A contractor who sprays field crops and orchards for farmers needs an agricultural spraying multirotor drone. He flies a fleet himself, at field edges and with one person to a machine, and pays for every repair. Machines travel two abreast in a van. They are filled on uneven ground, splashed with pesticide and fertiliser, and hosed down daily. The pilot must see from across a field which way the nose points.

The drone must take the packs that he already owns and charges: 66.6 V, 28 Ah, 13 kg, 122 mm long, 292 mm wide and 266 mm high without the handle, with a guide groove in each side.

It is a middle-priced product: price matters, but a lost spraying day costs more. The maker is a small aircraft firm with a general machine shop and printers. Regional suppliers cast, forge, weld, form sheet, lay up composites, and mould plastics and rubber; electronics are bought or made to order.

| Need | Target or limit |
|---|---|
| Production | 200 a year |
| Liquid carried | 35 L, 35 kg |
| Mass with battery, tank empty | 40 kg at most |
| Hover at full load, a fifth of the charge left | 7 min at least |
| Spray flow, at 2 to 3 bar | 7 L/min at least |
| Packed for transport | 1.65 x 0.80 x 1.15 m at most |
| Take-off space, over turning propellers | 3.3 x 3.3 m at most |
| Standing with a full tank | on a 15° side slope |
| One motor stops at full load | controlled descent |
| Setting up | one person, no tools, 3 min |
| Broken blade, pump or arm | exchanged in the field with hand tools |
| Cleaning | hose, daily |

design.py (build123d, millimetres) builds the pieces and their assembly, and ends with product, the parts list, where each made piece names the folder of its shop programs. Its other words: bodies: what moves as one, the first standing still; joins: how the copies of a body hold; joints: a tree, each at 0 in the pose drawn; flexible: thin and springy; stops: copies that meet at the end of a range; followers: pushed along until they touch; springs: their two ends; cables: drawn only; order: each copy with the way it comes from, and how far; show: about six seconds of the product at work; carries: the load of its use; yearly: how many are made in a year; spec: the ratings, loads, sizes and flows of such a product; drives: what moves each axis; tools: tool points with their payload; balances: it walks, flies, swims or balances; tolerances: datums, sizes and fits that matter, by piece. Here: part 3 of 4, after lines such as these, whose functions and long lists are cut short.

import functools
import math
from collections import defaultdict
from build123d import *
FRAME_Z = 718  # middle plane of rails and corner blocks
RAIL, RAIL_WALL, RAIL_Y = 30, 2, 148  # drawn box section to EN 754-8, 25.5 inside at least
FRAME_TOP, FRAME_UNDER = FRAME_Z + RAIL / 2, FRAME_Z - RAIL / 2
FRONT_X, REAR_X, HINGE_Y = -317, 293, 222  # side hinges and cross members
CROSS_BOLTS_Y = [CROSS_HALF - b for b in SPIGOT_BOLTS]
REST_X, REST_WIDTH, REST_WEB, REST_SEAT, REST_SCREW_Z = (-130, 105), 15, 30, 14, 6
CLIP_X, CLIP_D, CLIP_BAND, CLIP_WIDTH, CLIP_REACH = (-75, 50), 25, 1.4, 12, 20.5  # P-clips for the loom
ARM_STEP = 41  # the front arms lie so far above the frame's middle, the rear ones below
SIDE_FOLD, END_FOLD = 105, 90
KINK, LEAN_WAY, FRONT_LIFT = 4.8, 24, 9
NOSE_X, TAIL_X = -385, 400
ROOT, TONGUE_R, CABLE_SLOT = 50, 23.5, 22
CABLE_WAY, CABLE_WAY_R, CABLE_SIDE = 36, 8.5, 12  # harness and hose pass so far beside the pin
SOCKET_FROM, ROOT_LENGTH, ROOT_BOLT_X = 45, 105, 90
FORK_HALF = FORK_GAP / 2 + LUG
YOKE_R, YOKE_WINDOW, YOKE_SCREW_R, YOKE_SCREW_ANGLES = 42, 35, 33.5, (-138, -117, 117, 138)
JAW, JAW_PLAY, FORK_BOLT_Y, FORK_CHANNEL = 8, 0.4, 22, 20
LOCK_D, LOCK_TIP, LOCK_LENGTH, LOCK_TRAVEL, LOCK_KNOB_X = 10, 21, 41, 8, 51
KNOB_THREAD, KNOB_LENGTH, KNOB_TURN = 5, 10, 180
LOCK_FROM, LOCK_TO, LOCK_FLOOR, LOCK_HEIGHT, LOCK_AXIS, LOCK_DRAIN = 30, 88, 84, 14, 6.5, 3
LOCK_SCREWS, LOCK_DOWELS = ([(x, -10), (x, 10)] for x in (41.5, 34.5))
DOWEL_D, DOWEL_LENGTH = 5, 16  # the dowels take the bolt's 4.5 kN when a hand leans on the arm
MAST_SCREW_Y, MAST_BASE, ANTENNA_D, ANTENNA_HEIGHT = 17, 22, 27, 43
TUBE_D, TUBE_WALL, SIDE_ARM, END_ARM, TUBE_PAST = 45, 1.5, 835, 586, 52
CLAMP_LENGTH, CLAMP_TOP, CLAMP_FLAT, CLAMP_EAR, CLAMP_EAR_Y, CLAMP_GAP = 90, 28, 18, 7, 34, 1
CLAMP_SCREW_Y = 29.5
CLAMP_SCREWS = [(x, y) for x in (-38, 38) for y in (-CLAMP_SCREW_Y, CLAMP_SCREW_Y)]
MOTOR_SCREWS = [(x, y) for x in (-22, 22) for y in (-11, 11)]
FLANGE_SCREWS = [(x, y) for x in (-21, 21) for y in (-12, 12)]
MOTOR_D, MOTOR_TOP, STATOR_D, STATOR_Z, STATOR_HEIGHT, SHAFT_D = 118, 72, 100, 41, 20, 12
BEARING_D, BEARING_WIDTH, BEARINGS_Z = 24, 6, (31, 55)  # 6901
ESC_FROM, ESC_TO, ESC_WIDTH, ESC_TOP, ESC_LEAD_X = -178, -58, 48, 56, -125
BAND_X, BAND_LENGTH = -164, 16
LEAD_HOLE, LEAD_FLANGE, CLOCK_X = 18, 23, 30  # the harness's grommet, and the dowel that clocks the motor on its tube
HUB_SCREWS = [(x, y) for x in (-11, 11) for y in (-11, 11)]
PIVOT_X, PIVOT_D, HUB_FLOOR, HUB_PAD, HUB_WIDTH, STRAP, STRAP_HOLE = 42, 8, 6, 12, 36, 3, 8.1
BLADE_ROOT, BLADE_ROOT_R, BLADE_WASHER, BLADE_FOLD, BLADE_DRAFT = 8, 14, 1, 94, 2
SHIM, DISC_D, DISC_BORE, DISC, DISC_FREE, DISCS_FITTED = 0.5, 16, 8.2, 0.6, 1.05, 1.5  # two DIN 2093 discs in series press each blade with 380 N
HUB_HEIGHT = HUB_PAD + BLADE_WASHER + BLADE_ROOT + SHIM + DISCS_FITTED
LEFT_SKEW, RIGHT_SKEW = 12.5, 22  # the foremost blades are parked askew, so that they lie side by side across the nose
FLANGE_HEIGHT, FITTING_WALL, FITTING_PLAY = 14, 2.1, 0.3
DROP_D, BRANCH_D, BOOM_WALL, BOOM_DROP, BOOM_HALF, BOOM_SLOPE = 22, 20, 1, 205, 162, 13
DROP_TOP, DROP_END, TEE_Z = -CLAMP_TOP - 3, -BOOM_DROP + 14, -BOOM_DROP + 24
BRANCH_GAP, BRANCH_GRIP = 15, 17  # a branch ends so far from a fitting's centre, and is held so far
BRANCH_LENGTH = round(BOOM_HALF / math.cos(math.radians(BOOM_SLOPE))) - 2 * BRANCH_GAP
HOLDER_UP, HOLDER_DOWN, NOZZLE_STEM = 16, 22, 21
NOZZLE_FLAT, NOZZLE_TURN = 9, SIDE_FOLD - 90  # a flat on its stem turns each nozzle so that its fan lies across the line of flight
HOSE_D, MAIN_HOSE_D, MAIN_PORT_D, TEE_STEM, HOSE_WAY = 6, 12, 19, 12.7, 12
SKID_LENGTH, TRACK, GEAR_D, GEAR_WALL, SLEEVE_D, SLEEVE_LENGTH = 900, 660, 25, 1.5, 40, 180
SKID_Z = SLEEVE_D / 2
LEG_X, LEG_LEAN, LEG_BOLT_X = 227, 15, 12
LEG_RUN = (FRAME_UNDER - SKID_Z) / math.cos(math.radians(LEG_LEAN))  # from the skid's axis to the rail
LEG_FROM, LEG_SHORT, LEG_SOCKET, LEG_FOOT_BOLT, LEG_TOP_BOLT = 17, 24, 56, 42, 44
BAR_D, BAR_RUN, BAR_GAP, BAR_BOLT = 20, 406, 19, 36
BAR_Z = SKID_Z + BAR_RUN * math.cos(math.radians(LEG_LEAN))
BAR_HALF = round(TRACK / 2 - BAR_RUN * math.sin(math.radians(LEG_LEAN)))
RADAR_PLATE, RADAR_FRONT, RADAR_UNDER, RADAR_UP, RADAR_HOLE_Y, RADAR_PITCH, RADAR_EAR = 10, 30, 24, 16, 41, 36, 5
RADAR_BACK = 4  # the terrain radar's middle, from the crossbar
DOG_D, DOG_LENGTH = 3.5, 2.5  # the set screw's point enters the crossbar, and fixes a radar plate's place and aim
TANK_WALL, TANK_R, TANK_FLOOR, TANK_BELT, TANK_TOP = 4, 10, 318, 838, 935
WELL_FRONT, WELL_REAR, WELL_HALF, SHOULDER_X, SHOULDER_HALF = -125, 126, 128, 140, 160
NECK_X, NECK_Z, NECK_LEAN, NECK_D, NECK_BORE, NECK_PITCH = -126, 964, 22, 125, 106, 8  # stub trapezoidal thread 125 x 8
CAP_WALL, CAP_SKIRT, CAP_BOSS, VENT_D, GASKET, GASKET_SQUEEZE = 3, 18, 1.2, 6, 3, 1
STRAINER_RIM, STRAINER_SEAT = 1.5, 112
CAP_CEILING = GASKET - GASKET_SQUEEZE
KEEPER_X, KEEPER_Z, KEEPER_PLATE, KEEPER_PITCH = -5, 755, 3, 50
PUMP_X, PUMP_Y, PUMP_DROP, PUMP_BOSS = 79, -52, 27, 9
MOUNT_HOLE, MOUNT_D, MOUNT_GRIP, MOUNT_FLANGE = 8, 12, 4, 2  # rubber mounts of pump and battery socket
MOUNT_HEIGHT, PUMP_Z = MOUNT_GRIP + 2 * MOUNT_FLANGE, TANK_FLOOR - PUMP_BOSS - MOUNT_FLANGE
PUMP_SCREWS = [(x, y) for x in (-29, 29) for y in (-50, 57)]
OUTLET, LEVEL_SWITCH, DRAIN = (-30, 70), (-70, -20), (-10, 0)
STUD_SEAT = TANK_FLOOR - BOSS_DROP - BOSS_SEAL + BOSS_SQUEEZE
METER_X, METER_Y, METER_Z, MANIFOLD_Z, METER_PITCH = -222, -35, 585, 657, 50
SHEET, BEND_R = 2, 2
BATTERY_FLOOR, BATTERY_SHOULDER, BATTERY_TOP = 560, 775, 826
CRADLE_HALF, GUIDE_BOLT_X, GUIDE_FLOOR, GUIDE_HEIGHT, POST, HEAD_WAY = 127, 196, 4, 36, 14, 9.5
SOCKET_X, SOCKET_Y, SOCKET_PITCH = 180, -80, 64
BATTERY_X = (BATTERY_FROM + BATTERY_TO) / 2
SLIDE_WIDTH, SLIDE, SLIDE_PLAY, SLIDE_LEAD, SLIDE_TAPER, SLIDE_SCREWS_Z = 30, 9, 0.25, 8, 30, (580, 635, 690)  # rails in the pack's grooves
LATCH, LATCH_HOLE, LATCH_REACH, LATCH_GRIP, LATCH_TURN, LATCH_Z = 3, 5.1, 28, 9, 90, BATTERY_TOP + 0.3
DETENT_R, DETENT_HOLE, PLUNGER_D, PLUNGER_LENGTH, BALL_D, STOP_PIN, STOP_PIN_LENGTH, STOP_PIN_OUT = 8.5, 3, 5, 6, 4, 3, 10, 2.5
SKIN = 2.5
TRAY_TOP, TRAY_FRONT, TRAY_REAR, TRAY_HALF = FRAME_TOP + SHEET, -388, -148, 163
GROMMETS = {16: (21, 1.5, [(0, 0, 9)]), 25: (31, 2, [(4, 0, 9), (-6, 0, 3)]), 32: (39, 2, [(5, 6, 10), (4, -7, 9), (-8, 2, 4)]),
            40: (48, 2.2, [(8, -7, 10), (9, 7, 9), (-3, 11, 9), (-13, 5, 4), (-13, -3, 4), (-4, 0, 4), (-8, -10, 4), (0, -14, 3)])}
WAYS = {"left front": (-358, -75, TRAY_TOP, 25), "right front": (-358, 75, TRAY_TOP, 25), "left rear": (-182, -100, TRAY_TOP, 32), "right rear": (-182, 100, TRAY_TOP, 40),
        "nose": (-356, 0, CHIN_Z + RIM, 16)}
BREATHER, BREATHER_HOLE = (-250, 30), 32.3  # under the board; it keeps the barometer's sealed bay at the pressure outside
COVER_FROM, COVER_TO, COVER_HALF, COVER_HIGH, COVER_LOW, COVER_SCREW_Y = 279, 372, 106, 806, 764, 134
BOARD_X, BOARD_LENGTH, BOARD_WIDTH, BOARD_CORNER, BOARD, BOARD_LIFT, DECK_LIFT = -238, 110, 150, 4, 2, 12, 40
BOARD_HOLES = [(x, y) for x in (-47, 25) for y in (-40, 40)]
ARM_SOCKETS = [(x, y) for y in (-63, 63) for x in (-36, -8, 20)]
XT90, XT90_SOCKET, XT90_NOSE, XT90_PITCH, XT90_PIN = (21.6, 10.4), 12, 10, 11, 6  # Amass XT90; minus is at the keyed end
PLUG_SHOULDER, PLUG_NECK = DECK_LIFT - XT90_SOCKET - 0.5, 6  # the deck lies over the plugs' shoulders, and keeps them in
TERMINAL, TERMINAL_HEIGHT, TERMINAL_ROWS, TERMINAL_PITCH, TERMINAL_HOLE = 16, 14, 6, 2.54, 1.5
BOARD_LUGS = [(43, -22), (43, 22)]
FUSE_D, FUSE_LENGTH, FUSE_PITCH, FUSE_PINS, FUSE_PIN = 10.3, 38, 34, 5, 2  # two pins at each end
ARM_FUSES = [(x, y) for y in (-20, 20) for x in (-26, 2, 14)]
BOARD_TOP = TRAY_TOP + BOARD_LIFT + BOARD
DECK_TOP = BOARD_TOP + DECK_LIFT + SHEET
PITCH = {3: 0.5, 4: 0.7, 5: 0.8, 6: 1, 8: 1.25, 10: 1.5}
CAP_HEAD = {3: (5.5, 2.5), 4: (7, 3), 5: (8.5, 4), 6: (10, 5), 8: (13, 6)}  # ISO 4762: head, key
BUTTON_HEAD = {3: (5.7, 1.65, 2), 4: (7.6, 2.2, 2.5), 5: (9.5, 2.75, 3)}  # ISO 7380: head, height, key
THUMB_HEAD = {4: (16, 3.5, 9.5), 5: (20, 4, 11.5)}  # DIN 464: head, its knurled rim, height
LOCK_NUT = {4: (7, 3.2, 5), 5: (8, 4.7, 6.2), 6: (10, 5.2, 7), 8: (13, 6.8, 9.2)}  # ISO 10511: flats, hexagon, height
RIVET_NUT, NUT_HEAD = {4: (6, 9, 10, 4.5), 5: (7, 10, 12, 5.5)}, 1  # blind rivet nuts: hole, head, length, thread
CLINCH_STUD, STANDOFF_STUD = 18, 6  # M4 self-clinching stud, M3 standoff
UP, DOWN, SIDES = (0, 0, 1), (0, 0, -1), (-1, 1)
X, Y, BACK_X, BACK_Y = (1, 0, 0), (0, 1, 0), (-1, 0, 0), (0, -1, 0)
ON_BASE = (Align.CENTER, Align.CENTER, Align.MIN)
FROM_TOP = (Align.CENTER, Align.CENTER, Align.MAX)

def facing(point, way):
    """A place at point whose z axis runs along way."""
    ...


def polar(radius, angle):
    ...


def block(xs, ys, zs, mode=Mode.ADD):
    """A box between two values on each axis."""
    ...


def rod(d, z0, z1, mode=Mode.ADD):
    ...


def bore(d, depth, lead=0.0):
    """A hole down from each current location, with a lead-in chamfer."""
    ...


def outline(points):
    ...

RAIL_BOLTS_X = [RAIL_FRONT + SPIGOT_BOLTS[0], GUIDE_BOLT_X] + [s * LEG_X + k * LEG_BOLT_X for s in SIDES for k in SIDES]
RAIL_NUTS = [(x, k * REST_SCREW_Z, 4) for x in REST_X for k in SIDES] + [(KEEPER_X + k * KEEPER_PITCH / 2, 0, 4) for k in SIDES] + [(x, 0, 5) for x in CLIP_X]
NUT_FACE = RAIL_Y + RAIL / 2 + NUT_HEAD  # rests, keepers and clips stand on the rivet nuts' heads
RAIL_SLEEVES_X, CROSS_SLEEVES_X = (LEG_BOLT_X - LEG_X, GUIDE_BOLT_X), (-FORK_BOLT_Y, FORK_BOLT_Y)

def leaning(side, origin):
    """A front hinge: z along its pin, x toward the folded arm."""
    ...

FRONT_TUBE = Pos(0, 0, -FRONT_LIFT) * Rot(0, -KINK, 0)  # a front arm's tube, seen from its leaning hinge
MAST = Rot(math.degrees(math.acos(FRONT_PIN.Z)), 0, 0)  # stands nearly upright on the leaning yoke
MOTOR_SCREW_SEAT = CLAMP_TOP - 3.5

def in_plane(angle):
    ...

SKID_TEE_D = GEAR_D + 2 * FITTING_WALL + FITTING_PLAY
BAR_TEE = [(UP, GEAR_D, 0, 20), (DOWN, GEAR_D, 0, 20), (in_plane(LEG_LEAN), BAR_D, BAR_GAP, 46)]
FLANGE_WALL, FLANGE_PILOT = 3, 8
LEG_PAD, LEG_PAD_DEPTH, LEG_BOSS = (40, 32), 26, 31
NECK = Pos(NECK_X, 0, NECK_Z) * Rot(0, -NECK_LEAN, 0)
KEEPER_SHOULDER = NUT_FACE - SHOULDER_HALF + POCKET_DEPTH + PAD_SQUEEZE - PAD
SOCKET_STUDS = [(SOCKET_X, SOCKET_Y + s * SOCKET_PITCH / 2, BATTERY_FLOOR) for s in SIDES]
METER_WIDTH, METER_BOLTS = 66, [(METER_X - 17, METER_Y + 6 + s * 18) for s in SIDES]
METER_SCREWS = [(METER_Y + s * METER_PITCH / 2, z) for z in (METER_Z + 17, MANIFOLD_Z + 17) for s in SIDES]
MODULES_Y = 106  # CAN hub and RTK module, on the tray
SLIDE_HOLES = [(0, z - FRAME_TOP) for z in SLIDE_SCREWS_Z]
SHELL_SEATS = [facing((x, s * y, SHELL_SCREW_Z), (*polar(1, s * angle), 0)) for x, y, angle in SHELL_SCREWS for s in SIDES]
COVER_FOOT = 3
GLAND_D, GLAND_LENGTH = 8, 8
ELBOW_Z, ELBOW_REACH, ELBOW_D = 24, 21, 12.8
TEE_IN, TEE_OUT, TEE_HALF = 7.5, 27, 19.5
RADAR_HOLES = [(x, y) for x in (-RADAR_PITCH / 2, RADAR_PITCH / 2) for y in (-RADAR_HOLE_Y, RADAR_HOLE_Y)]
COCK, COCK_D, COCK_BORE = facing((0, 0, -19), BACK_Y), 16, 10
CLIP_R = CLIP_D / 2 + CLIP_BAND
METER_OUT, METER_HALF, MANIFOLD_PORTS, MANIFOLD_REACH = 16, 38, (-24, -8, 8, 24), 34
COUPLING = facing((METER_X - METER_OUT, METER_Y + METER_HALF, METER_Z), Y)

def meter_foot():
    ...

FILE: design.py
def make_manifold():
    with BuildPart() as manifold:
        add(meter_foot())
        block((-10, 10), (-32, 32), (4, 26))
        with Locations(*[(0, y) for y in MANIFOLD_PORTS]):
            rod(12, 26, MANIFOLD_REACH)
            rod(4, METER_OUT, MANIFOLD_REACH, Mode.SUBTRACT)
        with Locations(facing((0, 0, METER_OUT), (0, 1, 0))):
            rod(MAIN_PORT_D, -METER_HALF, -32)
            rod(8, -METER_HALF, 28, Mode.SUBTRACT)
    return manifold.part


# Cased avionics: length, width, height, and a socket for each lead, by its x and the way that it faces
CASES = {"Flight controller": (48, 72, 22, [(-14, BACK_Y), (0, BACK_Y), (14, BACK_Y), (-14, Y), (14, Y)]), "Power module": (34, 54, 14, [(0, BACK_Y), (-4, Y)]),
         "Receiver": (40, 52, 14, [(6, BACK_Y)]), "CAN hub": (62, 40, 16, [(9 * k - 22.5, UP) for k in range(6)]), "RTK module": (72, 46, 22, [(x, UP) for x in (-24, -8, 20)])}
LEAD_PLUG, LEAD_PLUG_DEPTH = (10, 5), 5
POWER_INLET, XT60, XT60_NOSE, XT60_GRIP = ("Power module", 1), (15.5, 8.1), 7.5, 8  # Amass XT60, so that the battery rail fits no signal socket
# The leads of pump and level switch part at in-line connectors that don't mate with each other: y, lead, diameter and length
CONNECTORS = {"Lead connector": (-80, 4, 14, 44), "Sensor connector": (80, 3, 10, 60)}
CONNECTOR_X, CONNECTOR_Z = WELL_FRONT - 8, 610


def socket_place(piece, k):
    _, width, height, sockets = CASES[piece]
    x, out = sockets[k]
    return Plane((x, out[1] * width / 2, (1 + out[2]) * height / 2), x_dir=Y if out == UP else X, z_dir=out).location


def make_lead_plug(oversize=0.04):
    """One corner is cut off as its key."""
    with BuildPart() as plug:
        Box(*[size + oversize for size in LEAD_PLUG], 2 * LEAD_PLUG_DEPTH)
        chamfer(plug.edges().filter_by(Axis.Z)[0], 1.5)
    return plug.part


def make_power_plug(oversize=0.04):
    """A grip, and the nose that enters the inlet; two corners at +x are cut off as its key."""
    with BuildPart() as plug:
        for inset, corner, length in ((0, 2.5, XT60_GRIP), (2 - oversize, 2, -XT60_NOSE)):
            with BuildSketch() as plan:
                Rectangle(*[size - inset for size in XT60])
                chamfer(plan.vertices().group_by(Axis.X)[-1], corner)
            extrude(amount=length)
    return plug.part


def connector(piece):
    _, lead, d, length = CONNECTORS[piece]
    return washer(lead, d, length, -length / 2)


def module(piece):
    length, width, height, sockets = CASES[piece]
    plugs = [make_power_plug(0) if (piece, k) == POWER_INLET else make_lead_plug(0) for k in range(len(sockets))]
    with BuildPart() as case:
        with BuildSketch():
            RectangleRounded(length, width, 4)
        extrude(amount=height)
        chamfer(case.edges().group_by(Axis.Z)[-1], 1)
        for k, plug in enumerate(plugs):
            with Locations(socket_place(piece, k)):
                add(plug, mode=Mode.SUBTRACT)
    return case.part


def xt90(shroud):
    """Socket, with the nose that enters the shroud of the hooded plug; two corners at +x are cut off as its key."""
    with BuildPart() as half:
        with BuildSketch() as plan:
            Rectangle(*XT90)
            chamfer(plan.vertices().group_by(Axis.X)[-1], 3)
        extrude(amount=PLUG_SHOULDER if shroud else XT90_SOCKET)
        with BuildSketch(Plane.XY.offset(0 if shroud else XT90_SOCKET)) as nose:
            Rectangle(*[size - 2 + 0.06 * (not shroud) for size in XT90])
            chamfer(nose.vertices().group_by(Axis.X)[-1], 2.5)
        extrude(amount=XT90_NOSE, mode=Mode.SUBTRACT if shroud else Mode.ADD)
        if shroud:
            rod(XT90[1] - 0.2, PLUG_SHOULDER, PLUG_SHOULDER + PLUG_NECK)
        else:
            with GridLocations(XT90_PITCH, 0, 2, 1):
                rod(XT90_PIN, -BOARD - 1, 0)
    return half.part


def make_power_terminal():
    """A tinned brass block on 36 soldered pins: the lug is clamped on metal, and no laminate is squeezed."""
    with BuildPart() as terminal:
        Box(TERMINAL, TERMINAL, TERMINAL_HEIGHT, align=ON_BASE)
        rod(8, 3, TERMINAL_HEIGHT, Mode.SUBTRACT)
        with GridLocations(TERMINAL_PITCH, TERMINAL_PITCH, TERMINAL_ROWS, TERMINAL_ROWS):
            Box(1, 1, BOARD + 1, align=FROM_TOP)
    return terminal.part


def make_arm_fuse():
    """Lies along y; its feet stand on the board."""
    with BuildPart() as fuse:
        with Locations(facing((0, 0, FUSE_D / 2 + 1), Y)):
            rod(FUSE_D, -FUSE_LENGTH / 2, FUSE_LENGTH / 2)
        with GridLocations(0, FUSE_PITCH, 1, 2):
            Box(8, 3, FUSE_D / 2, align=ON_BASE)
        with GridLocations(FUSE_PINS, FUSE_PITCH, 2, 2):
            rod(FUSE_PIN, -BOARD - 1, 0)
    return fuse.part


LUG_REACH = 28


def make_cable_lug():
    with BuildPart() as lug:
        rod(16, 0, 2)
        block((0, 14), (-5, 5), (0, 2))
        with Locations(facing((0, 0, 5.3), (1, 0, 0))):
            rod(10.4, 13, LUG_REACH)
        rod(8.4, 0, 2, Mode.SUBTRACT)
    return lug.part


# ---------------------------------------------------------------- fasteners

def key_socket(top, across, depth):
    hexagon = Face(Wire.make_polygon([(*polar(across / math.sqrt(3), 60 * k), top) for k in range(6)]))
    extrude(hexagon, amount=depth, dir=DOWN, mode=Mode.SUBTRACT)


def cap_screw(d, length):
    with BuildPart() as screw:
        rod(CAP_HEAD[d][0], 0, d)
        rod(d, -length, 0)
        key_socket(d, CAP_HEAD[d][1], 0.55 * d)
    return screw.part


def button_screw(d, length):
    head, height, key = BUTTON_HEAD[d]
    with BuildPart() as screw:
        Cone(head / 2, key * 0.7, height, align=ON_BASE)
        rod(d, -length, 0)
        key_socket(height, key, 0.6 * height)
    return screw.part


def shoulder_screw(d, length, thread, thread_length, head, height):
    """ISO 7379; z = 0 is the underside of the head."""
    with BuildPart() as screw:
        rod(head, 0, height)
        rod(d - 0.04, -length, 0)
        rod(thread, -length - thread_length, -length)
        key_socket(height, d / 2, 0.6 * height)
    return screw.part


def dog_screw(d, length):
    """z = 0 is the shoulder behind the point."""
    with BuildPart() as screw:
        rod(d, 0, length - DOG_LENGTH)
        rod(DOG_D, -DOG_LENGTH, 0)
        key_socket(length - DOG_LENGTH, d / 2, d / 2)
    return screw.part


def thumb_screw(d, length):
    head, rim, height = THUMB_HEAD[d]
    with BuildPart() as screw:
        rod(head, height - rim, height)
        chamfer(screw.edges().filter_by(GeomType.CIRCLE), 0.4)
        rod(2 * d, 0, height - rim)
        rod(d, -length, 0)
    return screw.part


def lock_nut(d):
    flats, hexagon, height = LOCK_NUT[d]
    with BuildPart() as nut:
        with BuildSketch():
            RegularPolygon(flats / 2, 6, major_radius=False)
        extrude(amount=hexagon)
        rod(0.9 * flats, hexagon, height)
        rod(d, 0, height, Mode.SUBTRACT)
    return nut.part


def washer(inner, outer, thick, low=0):
    with BuildPart() as ring_:
        rod(outer, low, low + thick)
        rod(inner, low, low + thick, Mode.SUBTRACT)
    return ring_.part


def rivet_nut(d):
    """The neck folds to a collar behind the wall when it is set; drawn straight"""
    hole, head, length, threaded = RIVET_NUT[d]
    with BuildPart() as nut:
        rod(head, 0, NUT_HEAD)
        rod(hole, -length, 0)
        rod(d, -length, 0, Mode.SUBTRACT)
        rod(hole - 1.3, threaded - length, NUT_HEAD, Mode.SUBTRACT)
    return nut.part


def make_clinch_stud():
    """Its head is pressed flush into the sheet"""
    with BuildPart() as stud:
        rod(4, -CLINCH_STUD, 0)
    return stud.part


BALL_SEAT = math.sqrt(BALL_D ** 2 - DETENT_HOLE ** 2) / 2


def make_plunger_body():
    with BuildPart() as body:
        rod(PLUNGER_D, -PLUNGER_LENGTH, 0)
        bore(BALL_D + 0.06, BALL_D + 0.1)
    return body.part


def make_plunger_ball():
    with BuildPart() as ball:
        Sphere(BALL_D / 2)
    return ball.part


def dowel_pin(d, length):
    with BuildPart() as dowel:
        rod(d, 0, length)
        chamfer(dowel.edges().filter_by(GeomType.CIRCLE), 0.5)
    return dowel.part


def make_disc_spring():
    """Drawn unloaded, with its inner edge up."""
    with BuildPart() as disc:
        with BuildSketch(Plane.XZ):
            outline([(DISC_D / 2, 0), (DISC_D / 2, DISC), (DISC_BORE / 2, DISC_FREE), (DISC_BORE / 2, DISC_FREE - DISC)])
        revolve(axis=Axis.Z)
    return disc.part


def standoff(length, stud):
    with BuildPart() as post:
        with BuildSketch():
            RegularPolygon(2.75, 6, major_radius=False)
        extrude(amount=length)
        rod(3, 0, 7, Mode.SUBTRACT)
        if stud:
            rod(3, length, length + stud)
        else:
            rod(3, length - 7, length, Mode.SUBTRACT)
    return post.part


# ---------------------------------------------------------------- where each copy goes, in the order of assembly

PLACES, BODIES, HUBS = defaultdict(list), defaultdict(list, frame=[]), {}
ORDER, JOINS, JOINTS, STOPS, SPRINGS, DRIVES, CABLES, FOLLOWERS = [], [], [], [], [], [], [], []
FLIP, HERE = Rot(180, 0, 0), Pos(0, 0, 0)


def point(at, *p):
    return [round(v, 3) for v in (at * Pos(*p)).position]


def way(at, direction):
    return [round(v, 5) for v in (at * Pos(*direction)).position - at.position]


def copy_of(piece, at, body="frame"):
    PLACES[piece].append(at)
    BODIES[body].append(name := f"{piece}-{len(PLACES[piece])}")
    return name


def fit(steps, piece, places, comes=UP, travel=60, body="frame"):
    """Places copies of a piece; comes is the side that they come from, in the piece's own axes."""
    places = places if isinstance(places, list) else [places]
    names = [copy_of(piece, at, body) for at in places]
    for direction in dict.fromkeys(tuple(way(at, comes)) for at in places):
        steps.append({"put": [n for n, at in zip(names, places) if tuple(way(at, comes)) == direction], "from": list(direction), "travel": travel})
    return names if len(names) > 1 else names[0]


def fit_unit(steps, parts, direction, travel):
    """The parts (piece, place, body) of one bought unit go in together."""
    names = [copy_of(*part) for part in parts]
    steps.append({"put": names, "from": list(direction), "travel": travel})
    return names


def fit_group(steps, name, own, direction, travel):
    steps += [{"group": name, "steps": own}, {"put": ["@" + name], "from": list(direction), "travel": travel}]


def screws(steps, piece, places, body="frame"):
    return fit(steps, piece, places, UP, int(piece.rpartition("x")[2]) + 4, body)


def bolts(steps, d, length, grip, places, body="frame", kind="Screw"):
    screws(steps, f"{kind} M{d}x{length}", places, body)
    fit(steps, f"Lock nut M{d}", [at * Pos(0, 0, -grip) * FLIP for at in places], UP, length - grip + 3, body)


def joint(name, kind, on, moves, at, axis, **more):
    JOINTS.append({"name": name, "type": kind, "on": on, "moves": moves, "at": point(at, 0, 0, 0), "axis": way(at, axis), **more})


def fit_sleeves(steps, tube, at, xs):
    JOINS.extend([sleeve, tube, "glue"] for sleeve in fit(steps, "Crush sleeve", [at * Pos(x, 0, RAIL / 2) for x in xs], UP, 35))


def fit_mounts(steps, places):
    for turn in (HERE, FLIP):
        fit(steps, "Rubber mount", [at * Pos(0, 0, MOUNT_HEIGHT / 2) * turn for at in places], UP, 10)

def build_frame():
    blocks = []
    for side, front, turn in ((-1, "Left", Rot(0, 180, 0)), (1, "Right", Rot(0, 0, 180))):
        steps = ORDER if side < 0 else []
        rail = fit(steps, "Side rail", Pos(0, side * RAIL_Y, FRAME_Z) * (HERE if side < 0 else FLIP))
        for x, z, d in RAIL_NUTS:
            JOINS.append([fit(steps, f"Rivet nut M{d}", facing((x, side * (RAIL_Y + RAIL / 2), FRAME_Z + z), (0, side, 0)), UP, 20), rail, "crimp"])  # set blind
        fit_sleeves(steps, rail, PLACES["Side rail"][-1], RAIL_SLEEVES_X)
        blocks += [fit(steps, front + " corner block", Pos(FRONT_X, side * HINGE_Y, FRAME_Z), BACK_X), fit(steps, "Rear corner block", Pos(REAR_X, side * HINGE_Y, FRAME_Z) * turn, BACK_X)]
        JOINS.extend([corner, rail, "glue"] for corner in blocks[-2:])  # epoxy, besides the bolts
        if side < 0:
            members = fit(ORDER, "Cross member", [Pos(x, 0, FRAME_Z) * Rot(0, 0, 90) for x in (FRONT_X, REAR_X)], X)
    for member, at in zip(members, PLACES["Cross member"]):
        fit_sleeves(ORDER, member, at, CROSS_SLEEVES_X)
    fit_group(ORDER, "right half", steps, Y, 60)
    JOINS.extend([corner, member, "glue"] for corner, member in zip(blocks, 2 * members))
    for name, x, member in zip(("nose", "tail"), (FRONT_X, REAR_X), members):
        JOINS.append([fit(ORDER, name.capitalize() + " fork", HINGES[name], Y), member, "glue"])  # epoxy fills the jaws' play
        bolts(ORDER, 6, 55, RAIL + 2 * JAW, [Pos(x, s * FORK_BOLT_Y, FRAME_TOP + JAW) for s in SIDES])
    for side in SIDES:
        for x, level in zip(REST_X, (1, -1)):
            at = Plane((x, side * NUT_FACE, FRAME_Z), x_dir=(0, side, 0), z_dir=(side * level, 0, 0)).location
            fit(ORDER, "Arm rest", at, X)
            screws(ORDER, "Screw M4x25", [at * facing((REST_SEAT, s * REST_SCREW_Z, 0), X) for s in SIDES])
        clips = [Plane((x, side * NUT_FACE, FRAME_Z - CLIP_REACH), x_dir=UP, z_dir=(0, side, 0)).location for x in CLIP_X]
        fit(ORDER, "Cable clip", clips)
        screws(ORDER, "Button screw M5x16", [at * Pos(CLIP_REACH, 0, 2 * CLIP_BAND) for at in clips])


def build_tray():
    steps = []
    tray = fit(steps, "Tray", Pos(0, 0, FRAME_TOP))
    rim = fit(steps, "Bay rim", HERE)
    JOINS.extend([[rim, tray, "glue"], [fit(steps, "Bay seal", HERE), rim, "glue"]])  # toughened epoxy on primed faces; the glass-filled rim takes up no water, and grows like the tray
    JOINS.extend([insert, rim, "press"] for insert in fit(steps, "Short insert M4", [seat * Pos(0, 0, -SKIN - 0.3) for seat in SHELL_SEATS], UP, 10))  # melted in
    for x, y, z, d in WAYS.values():
        JOINS.append([fit(steps, f"Grommet {d}", Pos(x, y, z), UP, 20), tray if z == TRAY_TOP else rim, "press"])
    fit(steps, "Breather", Pos(*BREATHER, FRAME_TOP), DOWN, 20)
    fit(steps, "Breather nut", Pos(*BREATHER, TRAY_TOP), UP, 20)
    fit(steps, "Meter bracket", HERE, DOWN)
    bolts(steps, 4, 10, 2 * SHEET, [Pos(x, y, TRAY_TOP) for x, y in METER_BOLTS])
    for piece, z in (("Flowmeter", METER_Z), ("Manifold", MANIFOLD_Z)):
        fit(steps, piece, Pos(METER_X, METER_Y, z) * Rot(0, -90, 0))
    bolts(steps, 4, 12, 4 + SHEET, [facing((METER_X - 4, y, z), BACK_X) for y, z in METER_SCREWS], kind="Button screw")
    JOINS.append([fit_unit(steps, [(piece, COUPLING, "frame") for piece in ("Coupling socket", "Coupling plug")], Y, 200)[0], "Flowmeter-1", "press"])  # gripped by the port's collet
    posts = [Pos(BOARD_X + x, y, 0) for x, y in BOARD_HOLES]
    fit(steps, "Standoff M3x12", [at * Pos(0, 0, TRAY_TOP) for at in posts])
    screws(steps, "Button screw M3x6", [at * Pos(0, 0, FRAME_TOP) * FLIP for at in posts])
    own = []
    board = fit(own, "Power board", Pos(BOARD_X, 0, BOARD_TOP - BOARD))
    sockets = fit(own, "Arm socket", [Pos(BOARD_X + x, y, BOARD_TOP) for x, y in ARM_SOCKETS]) + fit(own, "Power terminal", [Pos(BOARD_X + x, y, BOARD_TOP) for x, y in BOARD_LUGS])
    sockets += fit(own, "Arm fuse", [Pos(BOARD_X + x, y, BOARD_TOP) for x, y in ARM_FUSES])
    JOINS.extend([socket, board, "solder"] for socket in sockets)
    fit_group(steps, "power board", own, UP, 60)
    lugs = [Pos(BOARD_X + x, y, BOARD_TOP + TERMINAL_HEIGHT) * Rot(0, 0, math.copysign(LUG_TURN, y)) for x, y in BOARD_LUGS]
    fit(steps, "Cable lug", lugs)
    fit(steps, "Spring washer M8", [at * Pos(0, 0, 2) for at in lugs])
    screws(steps, "Screw M8x12", [at * Pos(0, 0, 4) for at in lugs])
    plugs = fit(steps, "Arm plug", [Pos(BOARD_X + x, y, BOARD_TOP + XT90_SOCKET) for x, y in ARM_SOCKETS])
    JOINS.extend([plug, socket, "press"] for plug, socket in zip(plugs, sockets))  # plugged in, and held by its sprung contacts
    fit(steps, "Standoff M3x40", [at * Pos(0, 0, BOARD_TOP) for at in posts])
    deck = fit(steps, "Deck", Pos(BOARD_X, 0, DECK_TOP - SHEET))
    screws(steps, "Button screw M3x6", [at * Pos(0, 0, DECK_TOP) for at in posts])
    for piece, (x, y, z) in MODULES.items():
        JOINS.append([fit(steps, piece, Pos(x, y, z)), deck if z == DECK_TOP else tray, "glue"])  # double-sided foam tape
        for k in range(len(CASES[piece][3])):
            plug = "Power plug" if (piece, k) == POWER_INLET else "Lead plug"
            JOINS.append([fit(steps, plug, Pos(x, y, z) * socket_place(piece, k), UP, 8), piece + "-1", "press"])  # plugged in, and held by its latch or its sprung contacts
    fit_group(ORDER, "tray", steps, UP, 200)
    bolts(ORDER, 5, 40, RAIL + SHEET, [Pos(x, s * y, TRAY_TOP) for s in SIDES for x, y in [(RAIL_BOLTS_X[0], RAIL_Y), *[(FRONT_X, y) for y in CROSS_BOLTS_Y]]])


def build_battery_bay():
    steps = []
    cradle = fit(steps, "Battery cradle", HERE)
    JOINS.extend([stud, cradle, "crimp"] for stud in fit(steps, "Clinch stud M4", [Pos(*at) for at in SOCKET_STUDS], UP, 25))  # the sheet flows into the stud's groove
    own, mounts = [], [Pos(*at) * FLIP * Pos(0, 0, SHEET) for at in SOCKET_STUDS]
    fit(own, "Battery socket", Pos(SOCKET_X, SOCKET_Y, BATTERY_FLOOR - SHEET - MOUNT_FLANGE))
    fit_mounts(own, mounts)
    fit_group(steps, "battery socket", own, DOWN, 60)
    fit(steps, "Wide washer M4", [at * Pos(0, 0, MOUNT_HEIGHT) for at in mounts], UP, 20)
    fit(steps, "Lock nut M4", [at * Pos(0, 0, MOUNT_HEIGHT + 1) for at in mounts], UP, 20)
    for side, name in zip(SIDES, ("left slide", "right slide")):
        own, at = [], Plane((BATTERY_X, side * CRADLE_HALF, FRAME_TOP), x_dir=(side, 0, 0), z_dir=(0, -side, 0)).location
        slide, seats = fit(own, "Battery slide", at), [at * facing((*hole, 0), DOWN) for hole in SLIDE_HOLES]
        JOINS.extend([insert, slide, "press"] for insert in fit(own, "Insert M4", seats, UP, 10))  # melted in
        fit_group(steps, name, own, UP, 200)
        screws(steps, "Button screw M4x8", [seat * Pos(0, 0, SHEET) for seat in seats])
    fit_group(ORDER, "cradle", steps, UP, 220)
    for side, name in zip(SIDES, ("left latch", "right latch")):
        steps, guide = [], Pos(0, side * RAIL_Y, TRAY_TOP)
        post = fit(steps, "Battery guide" if side < 0 else "Right battery guide", guide)
        JOINS.append([fit(steps, "Insert M4", Pos(LEG_X, side * RAIL_Y, LATCH_Z)), post, "press"])  # melted in
        detent, at = name + " ball", Pos(LEG_X, side * (RAIL_Y - DETENT_R), LATCH_Z)
        plunger = fit_unit(steps, [("Plunger body", at, "frame"), ("Plunger ball", at * Pos(0, 0, -BALL_SEAT), detent)], UP, 20)
        pin = fit(steps, "Stop pin", Pos(LEG_X, side * (RAIL_Y + DETENT_R), LATCH_Z + STOP_PIN_OUT - STOP_PIN_LENGTH), UP, 20)
        JOINS.extend([part, post, "press"] for part in (plunger[0], pin))
        joint(detent, "slide", "frame", detent, at, DOWN, range=[0, BALL_D / 2 - BALL_SEAT + 0.1])
        fit_group(ORDER, name + " guide", steps, UP, 60)
    screws(ORDER, "Screw M5x45", [Pos(GUIDE_BOLT_X, s * RAIL_Y, TRAY_TOP + GUIDE_FLOOR) for s in SIDES])
    for piece, z in (("Wide washer M5", FRAME_UNDER), ("Lock nut M5", FRAME_UNDER - 1.2)):
        fit(ORDER, piece, [Pos(GUIDE_BOLT_X, s * RAIL_Y, z) * FLIP for s in SIDES], UP, 15)
    bolts(ORDER, 5, 40, RAIL, [Pos(REAR_X, s * y, FRAME_TOP) for y in CROSS_BOLTS_Y for s in SIDES])
    fit(ORDER, "Tail cover", HERE, travel=100)
    screws(ORDER, "Button screw M4x10", [Pos(REAR_X, s * COVER_SCREW_Y, FRAME_TOP + COVER_FOOT) for s in SIDES])


def build_landing_gear():
    tees = defaultdict(list)
    for end, name in zip(SIDES, ("front legs", "rear legs")):
        steps, x = [], end * LEG_X
        bar = fit(steps, "Crossbar", Plane((x, 0, BAR_Z), x_dir=UP, z_dir=(0, end, 0)).location)
        for side in SIDES:
            at = Plane((x, side * RADAR_HOLE_Y, BAR_Z), x_dir=(end, 0, 0), z_dir=(0, -end, 0)).location
            fit(steps, "Radar plate", at, (0, 0, -end * side), BAR_HALF)
            fit(steps, "Dog screw", at * facing((-BAR_D / 2, 0, 0), BACK_X), UP, 20)
        faces = [Plane((x + end * RADAR_FRONT, 0, BAR_Z + RADAR_UP), x_dir=UP, z_dir=(end, 0, 0)).location]
        faces += [Pos(x + RADAR_BACK, 0, BAR_Z - RADAR_UNDER) * FLIP] * (end > 0)
        for at, piece in zip(faces, ("Obstacle radar", "Terrain radar")):
            fit(steps, piece, at)
            screws(steps, "Screw M4x12", [at * Pos(*p, RADAR_EAR) for p in RADAR_HOLES])
        for side in SIDES:
            leg = Pos(x, side * TRACK / 2, SKID_Z) * Rot(0, 0, 90 - 90 * side) * Rot(LEG_LEAN, 0, 0)  # y points outward
            at = leg * Pos(0, 0, BAR_RUN) * Rot(0, 0, -90)
            tee = fit(steps, "Crossbar tee", at, tuple(-v for v in BAR_TEE[2][0]))
            bolts(steps, 4, 30, BAR_D + 2 * FITTING_WALL, [Pos(x, side * (BAR_HALF - BAR_BOLT), BAR_Z + BAR_D / 2 + FITTING_WALL)])
            JOINS.append([fit(steps, "Leg", leg, DOWN, 320), tee, "glue"])
            tees[side].append(fit(steps, "Skid tee", leg, DOWN))
            bolts(steps, 4, 35, GEAR_D + 2 * FITTING_WALL, [leg * facing((GEAR_D / 2 + FITTING_WALL, 0, LEG_FOOT_BOLT), X)])
            fit(steps, "Leg socket", leg * Pos(0, 0, LEG_RUN))
            bolts(steps, 4, 40, LEG_BOSS, [leg * facing((LEG_BOSS / 2, 0, LEG_RUN - LEG_TOP_BOLT), X)])
        ORDER.extend([{"group": name, "steps": steps}, {"put": ["@" + name], "path": [[SLIDE_WIDTH / 2, 0, 0]] * (end > 0) + [[0, 0, -200]]}])
        screws(ORDER, "Screw M5x45", [Pos(x + k * LEG_BOLT_X, s * RAIL_Y, TRAY_TOP) for s in SIDES for k in SIDES])
    for side in SIDES:
        at = Plane((0, side * TRACK / 2, SKID_Z), x_dir=(0, *polar(1, 90 - side * (90 - LEG_LEAN))), z_dir=X).location
        skid = fit(ORDER, "Skid", at, UP, SKID_LENGTH)
        bolts(ORDER, 4, 35, SKID_TEE_D, [at * facing((SKID_TEE_D / 2, 0, end * LEG_X), X) for end in SIDES])
        JOINS.extend([tee, skid, "glue"] for tee in tees[side])
        for end in SIDES:
            JOINS.append([fit(ORDER, "Skid sleeve", facing((end * (SKID_LENGTH / 2 - SLEEVE_LENGTH), side * TRACK / 2, SKID_Z), (end, 0, 0)), UP, SLEEVE_LENGTH + 5), skid, "press"])


def boom_place(name, motor):
    """A boom hangs under the motor, with its hose tee toward the aircraft's middle."""
    return motor * Rot(0, 0, 180 * (way(motor, Y)[1] * ARMS[name][1] > 0))


def build_boom(steps, name, motor, flange):
    own, swing = [], ARMS[name][1] * round(way(HINGES[name], UP)[2])  # 1 if the arm opens counter-clockwise
    tube = fit(own, "Drop tube", motor, body=name)
    fork = motor * Pos(0, 0, -BOOM_DROP)
    junction = fit(own, "Boom junction", fork, DOWN, body=name)
    tee = fit(own, "Hose tee", motor * Pos(0, 0, TEE_Z), Y, 30, name)
    JOINS.extend([[tube, flange, "glue"], [junction, tube, "glue"], [tee, tube, "glue"]])  # epoxy, but the tee is only bedded in sealant
    for turn in (0, 180):
        branch_at = fork * Rot(0, 0, turn) * facing((0, 0, 0), in_plane(-BOOM_SLOPE))
        branch = fit(own, "Branch tube", branch_at * Pos(0, 0, BRANCH_GAP), body=name)
        at = fork * Rot(0, 0, turn) * Pos(*[(BRANCH_LENGTH + 2 * BRANCH_GAP) * v for v in in_plane(-BOOM_SLOPE)])
        holder = fit(own, "Nozzle holder" if swing < 0 else "Mirrored nozzle holder", at, in_plane(-BOOM_SLOPE), body=name)
        JOINS.extend([[branch, junction, "glue"], [holder, branch, "glue"]])
        fit_unit(own, [(piece, at * Rot(0, 0, -swing * NOZZLE_TURN), name) for piece in ("Nozzle body", "Nozzle cap")], way(at, DOWN), 50)
        top = at * Pos(0, 0, HOLDER_UP)
        fit(own, "Nozzle elbow", top, UP, 30, name)
        out = polar(1, turn)[0]
        cable(HOSE_D, HOSE, (name, motor, (out * TEE_HALF, TEE_OUT, TEE_Z), (out, 0, -0.05)), (name, motor, (out * 95, 10, TEE_Z - 9), (out, -0.25, -0.15)),
              (name, top, (-ELBOW_REACH, 0, ELBOW_Z), X))
    fit_group(steps, name + " boom", own, way(motor, DOWN), 40)


def build_drive(steps, name, motor, hand, park):
    rotor, own = name + " rotor", []
    unit = fit_unit(own, [("Motor base", motor, name), ("Motor stator", motor, name), ("Speed controller", motor, name), ("Motor rotor", motor * Rot(0, 0, park), rotor),
                          *[("Motor bearing", motor * Pos(0, 0, z), name) for z in BEARINGS_Z]], way(motor, UP), 60)
    saddle = fit(own, "Motor saddle", motor, DOWN, body=name)
    JOINS.append([fit(own, "Dowel", motor * Pos(CLOCK_X, 0, CLAMP_TOP - DOWEL_LENGTH), DOWN, 30, name), saddle, "press"])
    screws(own, "Button screw M4x10", [motor * facing((x, y, MOTOR_SCREW_SEAT), DOWN) for x, y in MOTOR_SCREWS], name)
    fit_group(steps, name + " drive", own, way(motor, UP), 60)
    HUBS[name] = motor * Rot(0, 0, park) * Pos(0, 0, MOTOR_TOP)
    joint(rotor, "hinge", name, rotor, HUBS[name], (0, 0, hand), after={**unfolded(name), f"{name} blade 1": BLADE_FOLD, f"{name} blade 2": BLADE_FOLD})
    DRIVES.append({"joint": rotor, "by": [unit[1], unit[3]], "rated": 7, "peak": 11, "speed": 3300 * 6})  # direct drive, 0.16 N m an ampere: 44 A and 69 A in the windings
    return saddle


def build_propeller(name):
    """Springs, shims, blades and washers are strung on the two pivot bolts, and go on the holder as one."""
    rotor, hub, hand = name + " rotor", HUBS[name], ARMS[name][3]
    fit(ORDER, "Blade holder", hub, body=rotor)
    screws(ORDER, "Screw M4x12", [hub * Pos(x, y, HUB_FLOOR) for x, y in HUB_SCREWS], rotor)
    steps, blades, pivots = [], {}, [hub * Pos(s * PIVOT_X, 0, 0) for s in (1, -1)]
    fit(steps, "Blade strap", hub * Pos(0, 0, HUB_HEIGHT), body=rotor)
    fit(steps, "Blade pivot", [at * Pos(0, 0, HUB_HEIGHT + STRAP) for at in pivots], UP, 35, rotor)
    for turn, comes in ((FLIP, UP), (HERE, DOWN)):  # inner edge on inner edge
        fit(steps, "Disc spring", [at * Pos(0, 0, HUB_HEIGHT - DISCS_FITTED / 2) * turn * Pos(0, 0, -DISC_FREE) for at in pivots], comes, 30, rotor)
    washers = fit(steps, "Blade shim", [at * Pos(0, 0, HUB_HEIGHT - DISCS_FITTED - SHIM) for at in pivots], DOWN, 30, rotor)
    seat, turns = Pos(0, 0, HUB_PAD + BLADE_WASHER + BLADE_ROOT / 2), (BLADE_FOLD, 180 - BLADE_FOLD)
    for k in (0, 1)[::hand]:
        own, body = [], f"{name} blade {k + 1}"
        blades[k] = fit(own, "Blade CCW" if hand > 0 else "Blade CW", pivots[k] * seat * Rot(0, 0, turns[k]), body=body)
        JOINS.append([fit(own, "Blade bush", pivots[k] * seat, UP, 20, body), blades[k], "press"])
        fit_group(steps, body, own, way(hub, DOWN), 60)
    fit(steps, "Blade washer", [at * Pos(0, 0, HUB_PAD) for at in pivots], DOWN, 30, rotor)
    fit_group(ORDER, name + " propeller", steps, way(hub, UP), 60)
    for k, at in enumerate(pivots):
        joint(f"{name} blade {k + 1}", "hinge", rotor, f"{name} blade {k + 1}", at, (0, 0, 2 * k - 1), range=[0, 2 * BLADE_FOLD], holds_by=[washers[k], blades[k]], after=unfolded(name))


def unfolded(name):
    """The moves that open an arm: the front arms go first, then the rear ones, then the nose."""
    before = {"nose": ["left rear", "right rear"]}.get(name, [name.replace("rear", "front")] if name.endswith("rear") else [])
    return {**{k: v for arm in before for k, v in unfolded(arm).items()}, name + " knob": KNOB_TURN, name + " lock": LOCK_TRAVEL, name + " fold": END_FOLD if name in ("nose", "tail") else SIDE_FOLD}


def build_arm(name):
    length, side, roll, hand, park = ARMS[name]
    hinge, steps, lock = HINGES[name], [], name + " lock"
    front = name.endswith("front")
    axis = hinge * FRONT_TUBE if front else hinge
    motor = (Pos(axis.position) if front else axis * Rot(roll, 0, 0)) * Pos(length, 0, 0)
    root = fit(steps, "Front arm root" if front else "Arm root", hinge, body=name)
    JOINS.extend([bush, root, "press"] for bush in fit(steps, "Hinge bush", [hinge * turn * Pos(0, 0, ROOT / 2) for turn in (HERE, FLIP)], UP, 20, name))
    fit(steps, "Dowel", [hinge * Pos(x, y, (ROOT - DOWEL_LENGTH) / 2) for x, y in LOCK_DOWELS], UP, 20, name)
    own, along = [], hinge * Pos(0, 0, ROOT / 2 + LOCK_AXIS) * Rot(0, 90, 0)
    housing = fit(own, "Lock housing", hinge * Pos(0, 0, ROOT / 2), body=name)
    spring = fit(own, "Lock spring", along * Pos(0, 0, LOCK_TIP + LOCK_LENGTH), DOWN, 50, name)
    bolt = fit(own, "Lock bolt", along * Pos(0, 0, LOCK_TIP), DOWN, 40, lock)
    knob_at = hinge * Pos(LOCK_KNOB_X, 0, ROOT / 2 + LOCK_HEIGHT)
    knob = fit(own, "Lock knob", knob_at, UP, 20, name + " knob")
    tube = fit(steps, name.capitalize() + " arm tube" if front else "Side arm tube" if side else "End arm tube", motor * Pos(-length, 0, 0), X, 70, name)
    JOINS.append([tube, root, "glue"])
    fit(steps, "Lead grommet", motor * Pos(ESC_LEAD_X, 0, 0), UP, 20, name)
    bolts(steps, 5, 60, ROOT, [axis * facing((ROOT_BOLT_X, (side or 1) * ROOT / 2, 0), (0, side or 1, 0))], name)
    saddle = build_drive(steps, name, motor, hand, park)
    under, ear = motor * FLIP, CLAMP_GAP / 2 + CLAMP_EAR
    cap = fit(steps, "Motor cap", under, body=name)
    screws(steps, "Screw M4x16", [under * Pos(x, y, ear) for x, y in CLAMP_SCREWS], name)
    fit(steps, "Controller band", under * Pos(BAND_X, 0, 0), body=name)
    screws(steps, "Screw M4x16", [under * Pos(BAND_X, s * CLAMP_SCREW_Y, ear) for s in SIDES], name)
    JOINS.extend([half, tube, "clamp"] for half in (saddle, cap))
    flange = fit(steps, "Boom flange", under * Pos(0, 0, CLAMP_TOP), body=name)
    screws(steps, "Button screw M4x10", [under * Pos(x, y, CLAMP_TOP + FLANGE_WALL) for x, y in FLANGE_SCREWS], name)
    JOINS.append([fit(steps, "Tube plug", motor * facing((TUBE_PAST, 0, 0), X), body=name), tube, "press"])
    if side:
        build_boom(steps, name, boom_place(name, motor), flange)
        fit_group(ORDER, name, steps, way(hinge, (0, side, 0)), 200)
        yoke = hinge * Rot(0, 0, side * SIDE_FOLD / 2)
        fork = fit(ORDER, "Hinge yoke", yoke, UP, 70)
        screws(ORDER, "Screw M5x75", [yoke * Pos(*polar(YOKE_SCREW_R, a), FORK_HALF) for a in YOKE_SCREW_ANGLES])
    else:
        fit_group(ORDER, name, steps, way(hinge, X), 200)
        fork = name.capitalize() + " fork-1"
    fit(ORDER, "Hinge pin", hinge * Pos(0, 0, FORK_HALF), UP, 90)
    if not side:
        fit(ORDER, "Washer M8", hinge * Pos(0, 0, -FORK_HALF) * FLIP, UP, 20)
        fit(ORDER, "Lock nut M8", hinge * Pos(0, 0, -FORK_HALF - 1.6) * FLIP, UP, 20)
    fit_group(ORDER, lock, own, way(hinge, UP), 40)
    screws(ORDER, "Screw M4x20", [hinge * Pos(x, y, ROOT / 2 + LOCK_HEIGHT) for x, y in LOCK_SCREWS], name)
    if front:
        foot = yoke * Pos(0, 0, FORK_HALF) * Rot(0, 0, 90 + 90 * side)
        own = []
        JOINS.append([fit(own, "Mast base", foot), fit(own, "Insert M6", foot * MAST * Pos(0, 0, MAST_BASE), UP, 12), "press"])  # melted in
        fit_group(ORDER, name + " mast", own, way(foot, UP), 40)
        screws(ORDER, "Screw M3x10", [yoke * Pos(0, s * MAST_SCREW_Y, FORK_HALF + 3) for s in SIDES])
        fit(ORDER, "Antenna", foot * MAST * Pos(0, 0, MAST_BASE))  # its stud is also its coaxial plug
        wire_antenna(side, foot)
    wire_arm(name, hinge, axis, motor)
    fold = unfolded(name)[name + " fold"]
    joint(name + " fold", "hinge", "frame", name, hinge, (0, 0, side or 1), range=[0, fold], after={k: v for k, v in unfolded(name).items() if k != name + " fold"}, holds_by=[bolt, fork])
    joint(lock, "slide", name, lock, along, UP, range=[0, LOCK_TRAVEL], after={name + " knob": KNOB_TURN})
    joint(name + " knob", "screw", lock, name + " knob", knob_at, UP, pitch=PITCH[KNOB_THREAD], range=[0, 360 * KNOB_LENGTH / PITCH[KNOB_THREAD]], comes_out=True)
    STOPS.extend({"joint": name + " fold", "at": a, "between": [root, fork]} for a in (0, fold))
    STOPS.extend([{"joint": lock, "at": 0, "between": [bolt, fork]}, {"joint": lock, "at": LOCK_TRAVEL, "between": [knob, housing]}])
    SPRINGS.append({"copy": spring, "from": [lock, point(along, 0, 0, LOCK_TIP + LOCK_LENGTH)], "to": [name, point(along, 0, 0, LOCK_FLOOR)]})


def build_nose():
    """Goes on when every harness and lead is plugged in, and comes off again once the tank is lifted out."""
    steps = []
    JOINS.append([fit(steps, "Nose shell", HERE), fit(steps, "Canopy", HERE), "glue"])  # acrylic transfer tape
    fit_group(ORDER, "nose cover", steps, UP, 200)
    screws(ORDER, "Button screw M4x8", SHELL_SEATS)


PUMP = Pos(PUMP_X, PUMP_Y, PUMP_Z)


def build_tank():
    steps = []
    tank = fit(steps, "Tank", HERE)
    for parts, (x, y) in (({"Tank outlet": "frame"}, OUTLET), ({"Level switch": "frame"}, LEVEL_SWITCH), ({"Drain cock": "frame", "Drain key": "drain"}, DRAIN)):
        JOINS.append([fit(steps, "Tank boss", Pos(x, y, TANK_FLOOR), DOWN, 20), tank, "weld"])  # friction spin weld
        fit(steps, "Boss seal", Pos(x, y, STUD_SEAT), DOWN, 20)
        unit = fit_unit(steps, [(piece, Pos(x, y, STUD_SEAT), body) for piece, body in parts.items()], DOWN, 60)
    joint("drain", "hinge", "frame", "drain", Pos(*DRAIN, STUD_SEAT) * COCK, UP, holds_by=unit)
    bosses = fit(steps, "Pump boss", [Pos(PUMP_X + x, PUMP_Y + y, TANK_FLOOR) * FLIP for x, y in PUMP_SCREWS], UP, 20)
    JOINS.extend([boss, tank, "weld"] for boss in bosses)  # friction spin weld
    own, shaft, mounts = [], PUMP * facing((0, 0, -PUMP_DROP), Y), [PUMP * Pos(x, y, MOUNT_FLANGE) * FLIP for x, y in PUMP_SCREWS]
    pump = fit_unit(own, [("Pump body", PUMP, "frame"), ("Pump rotor", shaft, "pump")], DOWN, 60)
    fit_mounts(own, mounts)
    fit_group(steps, "pump", own, DOWN, 60)
    fit(steps, "Wide washer M4", [at * Pos(0, 0, MOUNT_HEIGHT) for at in mounts])
    screws(steps, "Screw M4x16", [at * Pos(0, 0, MOUNT_HEIGHT + 1) for at in mounts])
    joint("pump", "hinge", "frame", "pump", shaft, UP)
    DRIVES.append({"joint": "pump", "by": pump, "rated": 0.25, "peak": 0.5, "speed": 3500 * 6})
    JOINS.append([fit(steps, "Neck ring", NECK), tank, "weld"])  # friction spin weld
    fit(steps, "Strainer", NECK * Pos(0, 0, -STRAINER_RIM))
    fit_group(ORDER, "tank", steps, UP, 720)
    JOINS.extend([tank, f"Side rail-{k}", "rests"] for k in (1, 2))
    for side in SIDES:
        own, at = [], Plane((KEEPER_X, side * NUT_FACE, FRAME_Z), x_dir=(side, 0, 0), z_dir=(0, -side, 0)).location
        JOINS.append([fit(own, "Tank keeper", at), fit(own, "Keeper pad", at * Pos(0, KEEPER_Z - FRAME_Z, KEEPER_SHOULDER), UP, 20), "glue"])
        name = "left keeper" if side < 0 else "right keeper"
        ORDER.extend([{"group": name, "steps": own}, {"put": ["@" + name], "path": [[0, side * 22, 0], [0, 0, 150]]}])
        screws(ORDER, "Thumb screw M4x16", [at * facing((s * KEEPER_PITCH / 2, 0, -KEEPER_PLATE), DOWN) for s in SIDES])
    for piece, (y, *_) in CONNECTORS.items():
        fit(ORDER, piece, Pos(CONNECTOR_X, y, CONNECTOR_Z), DOWN, 100)
    steps = []
    cap = fit(steps, "Tank cap", NECK, body="cap")
    JOINS.append([fit(steps, "Cap gasket", NECK * Pos(0, 0, -GASKET_SQUEEZE / 2), DOWN, 30, "cap"), cap, "press"])
    JOINS.append([fit(steps, "Vent valve", NECK * Pos(0, 0, CAP_CEILING + CAP_WALL + CAP_BOSS), UP, 20, "cap"), cap, "press"])
    fit_group(ORDER, "filler cap", steps, way(NECK, UP), 40)
    ORDER[-1].update(lead=NECK_PITCH, at=point(NECK, 0, 0, 0))
    joint("cap", "screw", "frame", "cap", NECK, UP, pitch=NECK_PITCH, range=[0, 360 * (CAP_SKIRT + 1) / NECK_PITCH], comes_out=True)


def build_battery():
    battery = fit(ORDER, "Battery", HERE, UP, 320, "battery")
    for k, (side, name) in enumerate(zip(SIDES, ("left latch", "right latch")), 1):
        at = Pos(LEG_X, side * RAIL_Y, LATCH_Z)
        latch = fit(ORDER, "Battery latch", at * Rot(0, 0, -90 * side), body=name)
        fit(ORDER, "Wave washer M5", at * Pos(0, 0, LATCH))
        fit(ORDER, "Latch pivot", at * Pos(0, 0, LATCH + 0.6), UP, 20)
        joint(name, "hinge", "frame", name, at, UP, range=[0, LATCH_TURN], holds_by=[f"Plunger ball-{k}", latch])
        STOPS.extend({"joint": name, "at": a, "between": [latch, f"Stop pin-{k}"]} for a in (0, LATCH_TURN))
        FOLLOWERS.append({"joint": name + " ball", "between": [f"Plunger ball-{k}", latch], "toward": -1})
    # The battery stays home by its weight and its socket's grip, and the latches keep it in
    joint("battery", "slide", "frame", "battery", Pos(BATTERY_X, 0, BATTERY_FLOOR), UP, range=[0, 300], comes_out=True, holds_by="hand", after={"left latch": LATCH_TURN, "right latch": LATCH_TURN})
    STOPS.append({"joint": "battery", "at": 0, "between": [battery, "Battery cradle-1"]})


# Each hinge's x runs along the folded arm, and its z along the pin toward the lock.
HINGES = {"nose": Plane((NOSE_X, 0, FRAME_Z), x_dir=DOWN, z_dir=Y).location, "tail": Plane((TAIL_X, 0, FRAME_Z), x_dir=DOWN, z_dir=BACK_Y).location,
          **{f"{n} rear": Pos(REAR_X, s * HINGE_Y, FRAME_Z - ARM_STEP) * Rot(0, 180, 0) for n, s in (("left", -1), ("right", 1))},
          **{f"{n} front": leaning(s, (FRONT_X, s * HINGE_Y, FRAME_Z + ARM_STEP + FRONT_LIFT)) for n, s in (("left", -1), ("right", 1))}}
# length, side, roll of the motor about the tube, hand of the rotor (1 is counter-clockwise), angle at which the rotor is parked
ARMS = {"nose": (END_ARM, 0, -90, -1, 90), "tail": (END_ARM, 0, -90, 1, 90),
        "left rear": (SIDE_ARM, -1, 180, -1, 180 - LEFT_SKEW), "right rear": (SIDE_ARM, 1, 180, -1, -RIGHT_SKEW),
        "left front": (SIDE_ARM, -1, 0, 1, 90), "right front": (SIDE_ARM, 1, 0, 1, 90)}
MODULES = {"Flight controller": (BOARD_X + 14, 0, DECK_TOP), "Power module": (BOARD_X + 59, 0, DECK_TOP), "Receiver": (BOARD_X - 34, 0, DECK_TOP),
           "CAN hub": (-258, MODULES_Y, TRAY_TOP), "RTK module": (-258, -MODULES_Y, TRAY_TOP)}
LUG_TURN = 73
HOSE, CLEAR_HOSE, SLEEVED = "black rubber", "#c8ccdc plastic", "black plastic"


def cable(d, finish, *stations):
    """Stations are (body, place, point, direction), or (point, direction) on the frame."""
    stations = [s if len(s) == 4 else ("frame", HERE, *s) for s in stations]
    CABLES.append({"d": d, "finish": finish, "through": [[body, point(at, *p), way(at, tuple(Vector(heading).normalized()))] for body, at, p, heading in stations]})


HARNESS_D, LEAD_D, WIRE_D = 9, 10, 4
PLUG_TOP = BOARD_TOP + XT90_SOCKET + PLUG_SHOULDER + PLUG_NECK
ARM_PLUG = {"left front": 0, "nose": 1, "left rear": 2, "right front": 3, "tail": 4, "right rear": 5}
ARM_PORT = {"left front": 1, "left rear": 0, "right front": 2, "right rear": 3}
LANES = {"harness": (1, 7.5), "battery": (1.5, -4), "tail": (-7.5, 1), "hose": (9, 2), "radar": (-5.5, -8)}  # y and z within the loom
LOOM, LOOM_CLIPPED = (168.5, 688), (NUT_FACE + CLIP_R, FRAME_Z - CLIP_REACH)


def lane(name, side, start, end):
    """A run along a rail, through its clips and under its arm rests."""
    xs = sorted({start, end, *[x for x in CLIP_X + REST_X if (x - start) * (x - end) < 0]}, reverse=start > end)
    return [((x, side * (y + LANES[name][0]), z + LANES[name][1]), X if start < end else BACK_X) for x in xs for y, z in [LOOM_CLIPPED if x in CLIP_X else LOOM]]


def in_grommet(name, k, heading=DOWN):
    x, y, z, size = WAYS[name]
    dx, dy, _ = GROMMETS[size][2][k]
    return [((x + dx, y + dy, z - SHEET + s * 3 * heading[2]), heading) for s in SIDES]

def wire_arm(name, hinge, axis, motor):
    """Harness and hose pass beside the pin. A side arm's are longest when it is folded; the loose waves in the tube take up or give 25 mm as an arm opens."""
    length, side = ARMS[name][:2]
    x, y = ARM_SOCKETS[ARM_PLUG[name]]
    x, s = x + BOARD_X, math.copysign(1, y)
    yoke, beside = hinge * Rot(0, 0, side * SIDE_FOLD / 2), CABLE_SIDE * (side or -1)

    def through_hinge(z):
        window = [("frame", yoke, (-44, 0.8 * beside, z), X), ("frame", yoke, (-TONGUE_R, beside, z), (1, 0.27 * side, 0))] if side else []
        over, waves = math.copysign(11, z), [ROOT_BOLT_X + k * (length - 350) / 4 for k in range(5)]
        return window + [(name, hinge, (TONGUE_R if side else 9, beside, z), (1, -0.27 * side, 0)), (name, hinge, (SOCKET_FROM, 0.8 * beside, z), X),
                         *[(name, axis, (along, beside * (-1) ** k * (1 if k else 0.5), over), X) for k, along in enumerate(waves)]]

    if name.endswith("front"):
        run = [((x - 40, s * 69, 830), BACK_X), *in_grommet(name, 0), ((-372, s * 106, 692), (-0.7, s, 0)), ((-402, s * 150, 716), (-0.1, 0.6 * s, 1)),
               ((-386, s * 172, 760), (0.8, 0.35 * s, 0.6))]
    elif name == "nose":
        run = [((x - 55, -32, 842), (-1, 0.57, 0)), *in_grommet(name, 0), ("frame", hinge, (-34, -29, 0), X)]
    elif name == "tail":
        run = [((x + 33, 87, 830), (0.8, 0.6, 0)), *in_grommet("right rear", 2), ((-174, 140, 688), (0.7, 1, 0)), *lane("tail", 1, REST_X[0], 150), ((LEG_X, 188, 684), X), ((280, 130, 682), (0.4, -1, 0)),
               ((310, 36, 660), (0.55, -1, 0)), ("frame", hinge, (25, -72, 0), BACK_X), ("frame", hinge, (-14, -41, 0), Y)]
    else:
        run = [((x + 20, s * 82 - 3.5, 830), (0.7, 0.65 * s - 0.12, 0)), *in_grommet(name, 1), ((-163, s * 140, 696), (0.5, s, -0.1)), *lane("harness", s, REST_X[0], 180),
               ((LEG_X + 8, s * 173, 696), X), ((306, s * 131, 676), (1, -0.1 * s, -0.1)), ((342, s * 166, 673), (0, s, 0))]
    cable(HARNESS_D, SLEEVED, ((x, y, PLUG_TOP), UP), *run, *through_hinge(3.5 if side else 0), (name, motor, (ESC_LEAD_X - 32, 0, -13), X), (name, motor, (ESC_LEAD_X, 0, TUBE_D / 2 + 2), UP))
    if not side:
        return
    port = (METER_X - MANIFOLD_REACH, METER_Y + MANIFOLD_PORTS[ARM_PORT[name]], MANIFOLD_Z)
    if name.endswith("front"):
        run = [((-325, s * 100, 668), (-0.6, s, 0.2)), ((-380, s * 165, 712), (-0.1, 0.3 * s, 1)), ((-368, s * 180, 752), (0.6, 0.4 * s, 0.7))]
    else:
        run = [((-288, s * 105, 672), (0, s, 0.3)), ((-262, s * 176, 690), (0.8, 0.5 * s, 0)), *lane("hose", s, -LEG_X, 150),
               ((LEG_X, s * 184, 696), X), ((312, s * 146, 686), (1, -0.25 * s, 0)), ((338, s * 169, 682), (0, s, 0))]
    cable(HOSE_D, HOSE, (port, BACK_X), *run, *through_hinge(-4.5), (name, axis, (length + ESC_LEAD_X, beside, -6), X), (name, motor, (-22, 0, 2), X), (name, motor, (0, 0, -CLAMP_TOP), DOWN),
          (name, boom_place(name, motor), (0, -6.5, TEE_Z + 19), (0, -0.15, -1)), (name, boom_place(name, motor), (0, TEE_IN, TEE_Z), Y))


def port(piece, k):
    """The back of the plug in a module's socket, and the way out of it."""
    return lead_end(Pos(*MODULES[piece]) * socket_place(piece, k), XT60_GRIP if (piece, k) == POWER_INLET else LEAD_PLUG_DEPTH)


def lead_end(at, length=GLAND_LENGTH):
    return point(at, 0, 0, length), way(at, UP)


def into(station):
    return station[0], tuple(-v for v in station[1])


def arch(start, end, z):
    """From one station over a level crown at height z, to go on down at the other."""
    (x0, y0, _), (x1, y1, _) = start[0], end[0]
    return [start, (((x0 + x1) / 2, (y0 + y1) / 2, z), (x1 - x0, y1 - y0, 0))]


def wire_antenna(side, foot):
    out = in_grommet("left front" if side < 0 else "right front", 1)
    cable(3, SLEEVED, *arch(port("RTK module", int(side < 0)), out[0], 790 if side < 0 else 806), *out, ((-384, side * 100, 708), (-0.7, side, 0)), ((-410, side * 160, 728), (0, 0.6 * side, 1)),
          ((-378, side * 184, 796), (0.7, 0.2 * side, 0.8)), ("frame", foot, (side * 30, 0, 9), (-side, 0, 0)), ("frame", foot, (side * 2, 0, 9.5), (-side, 0, 0.2)))
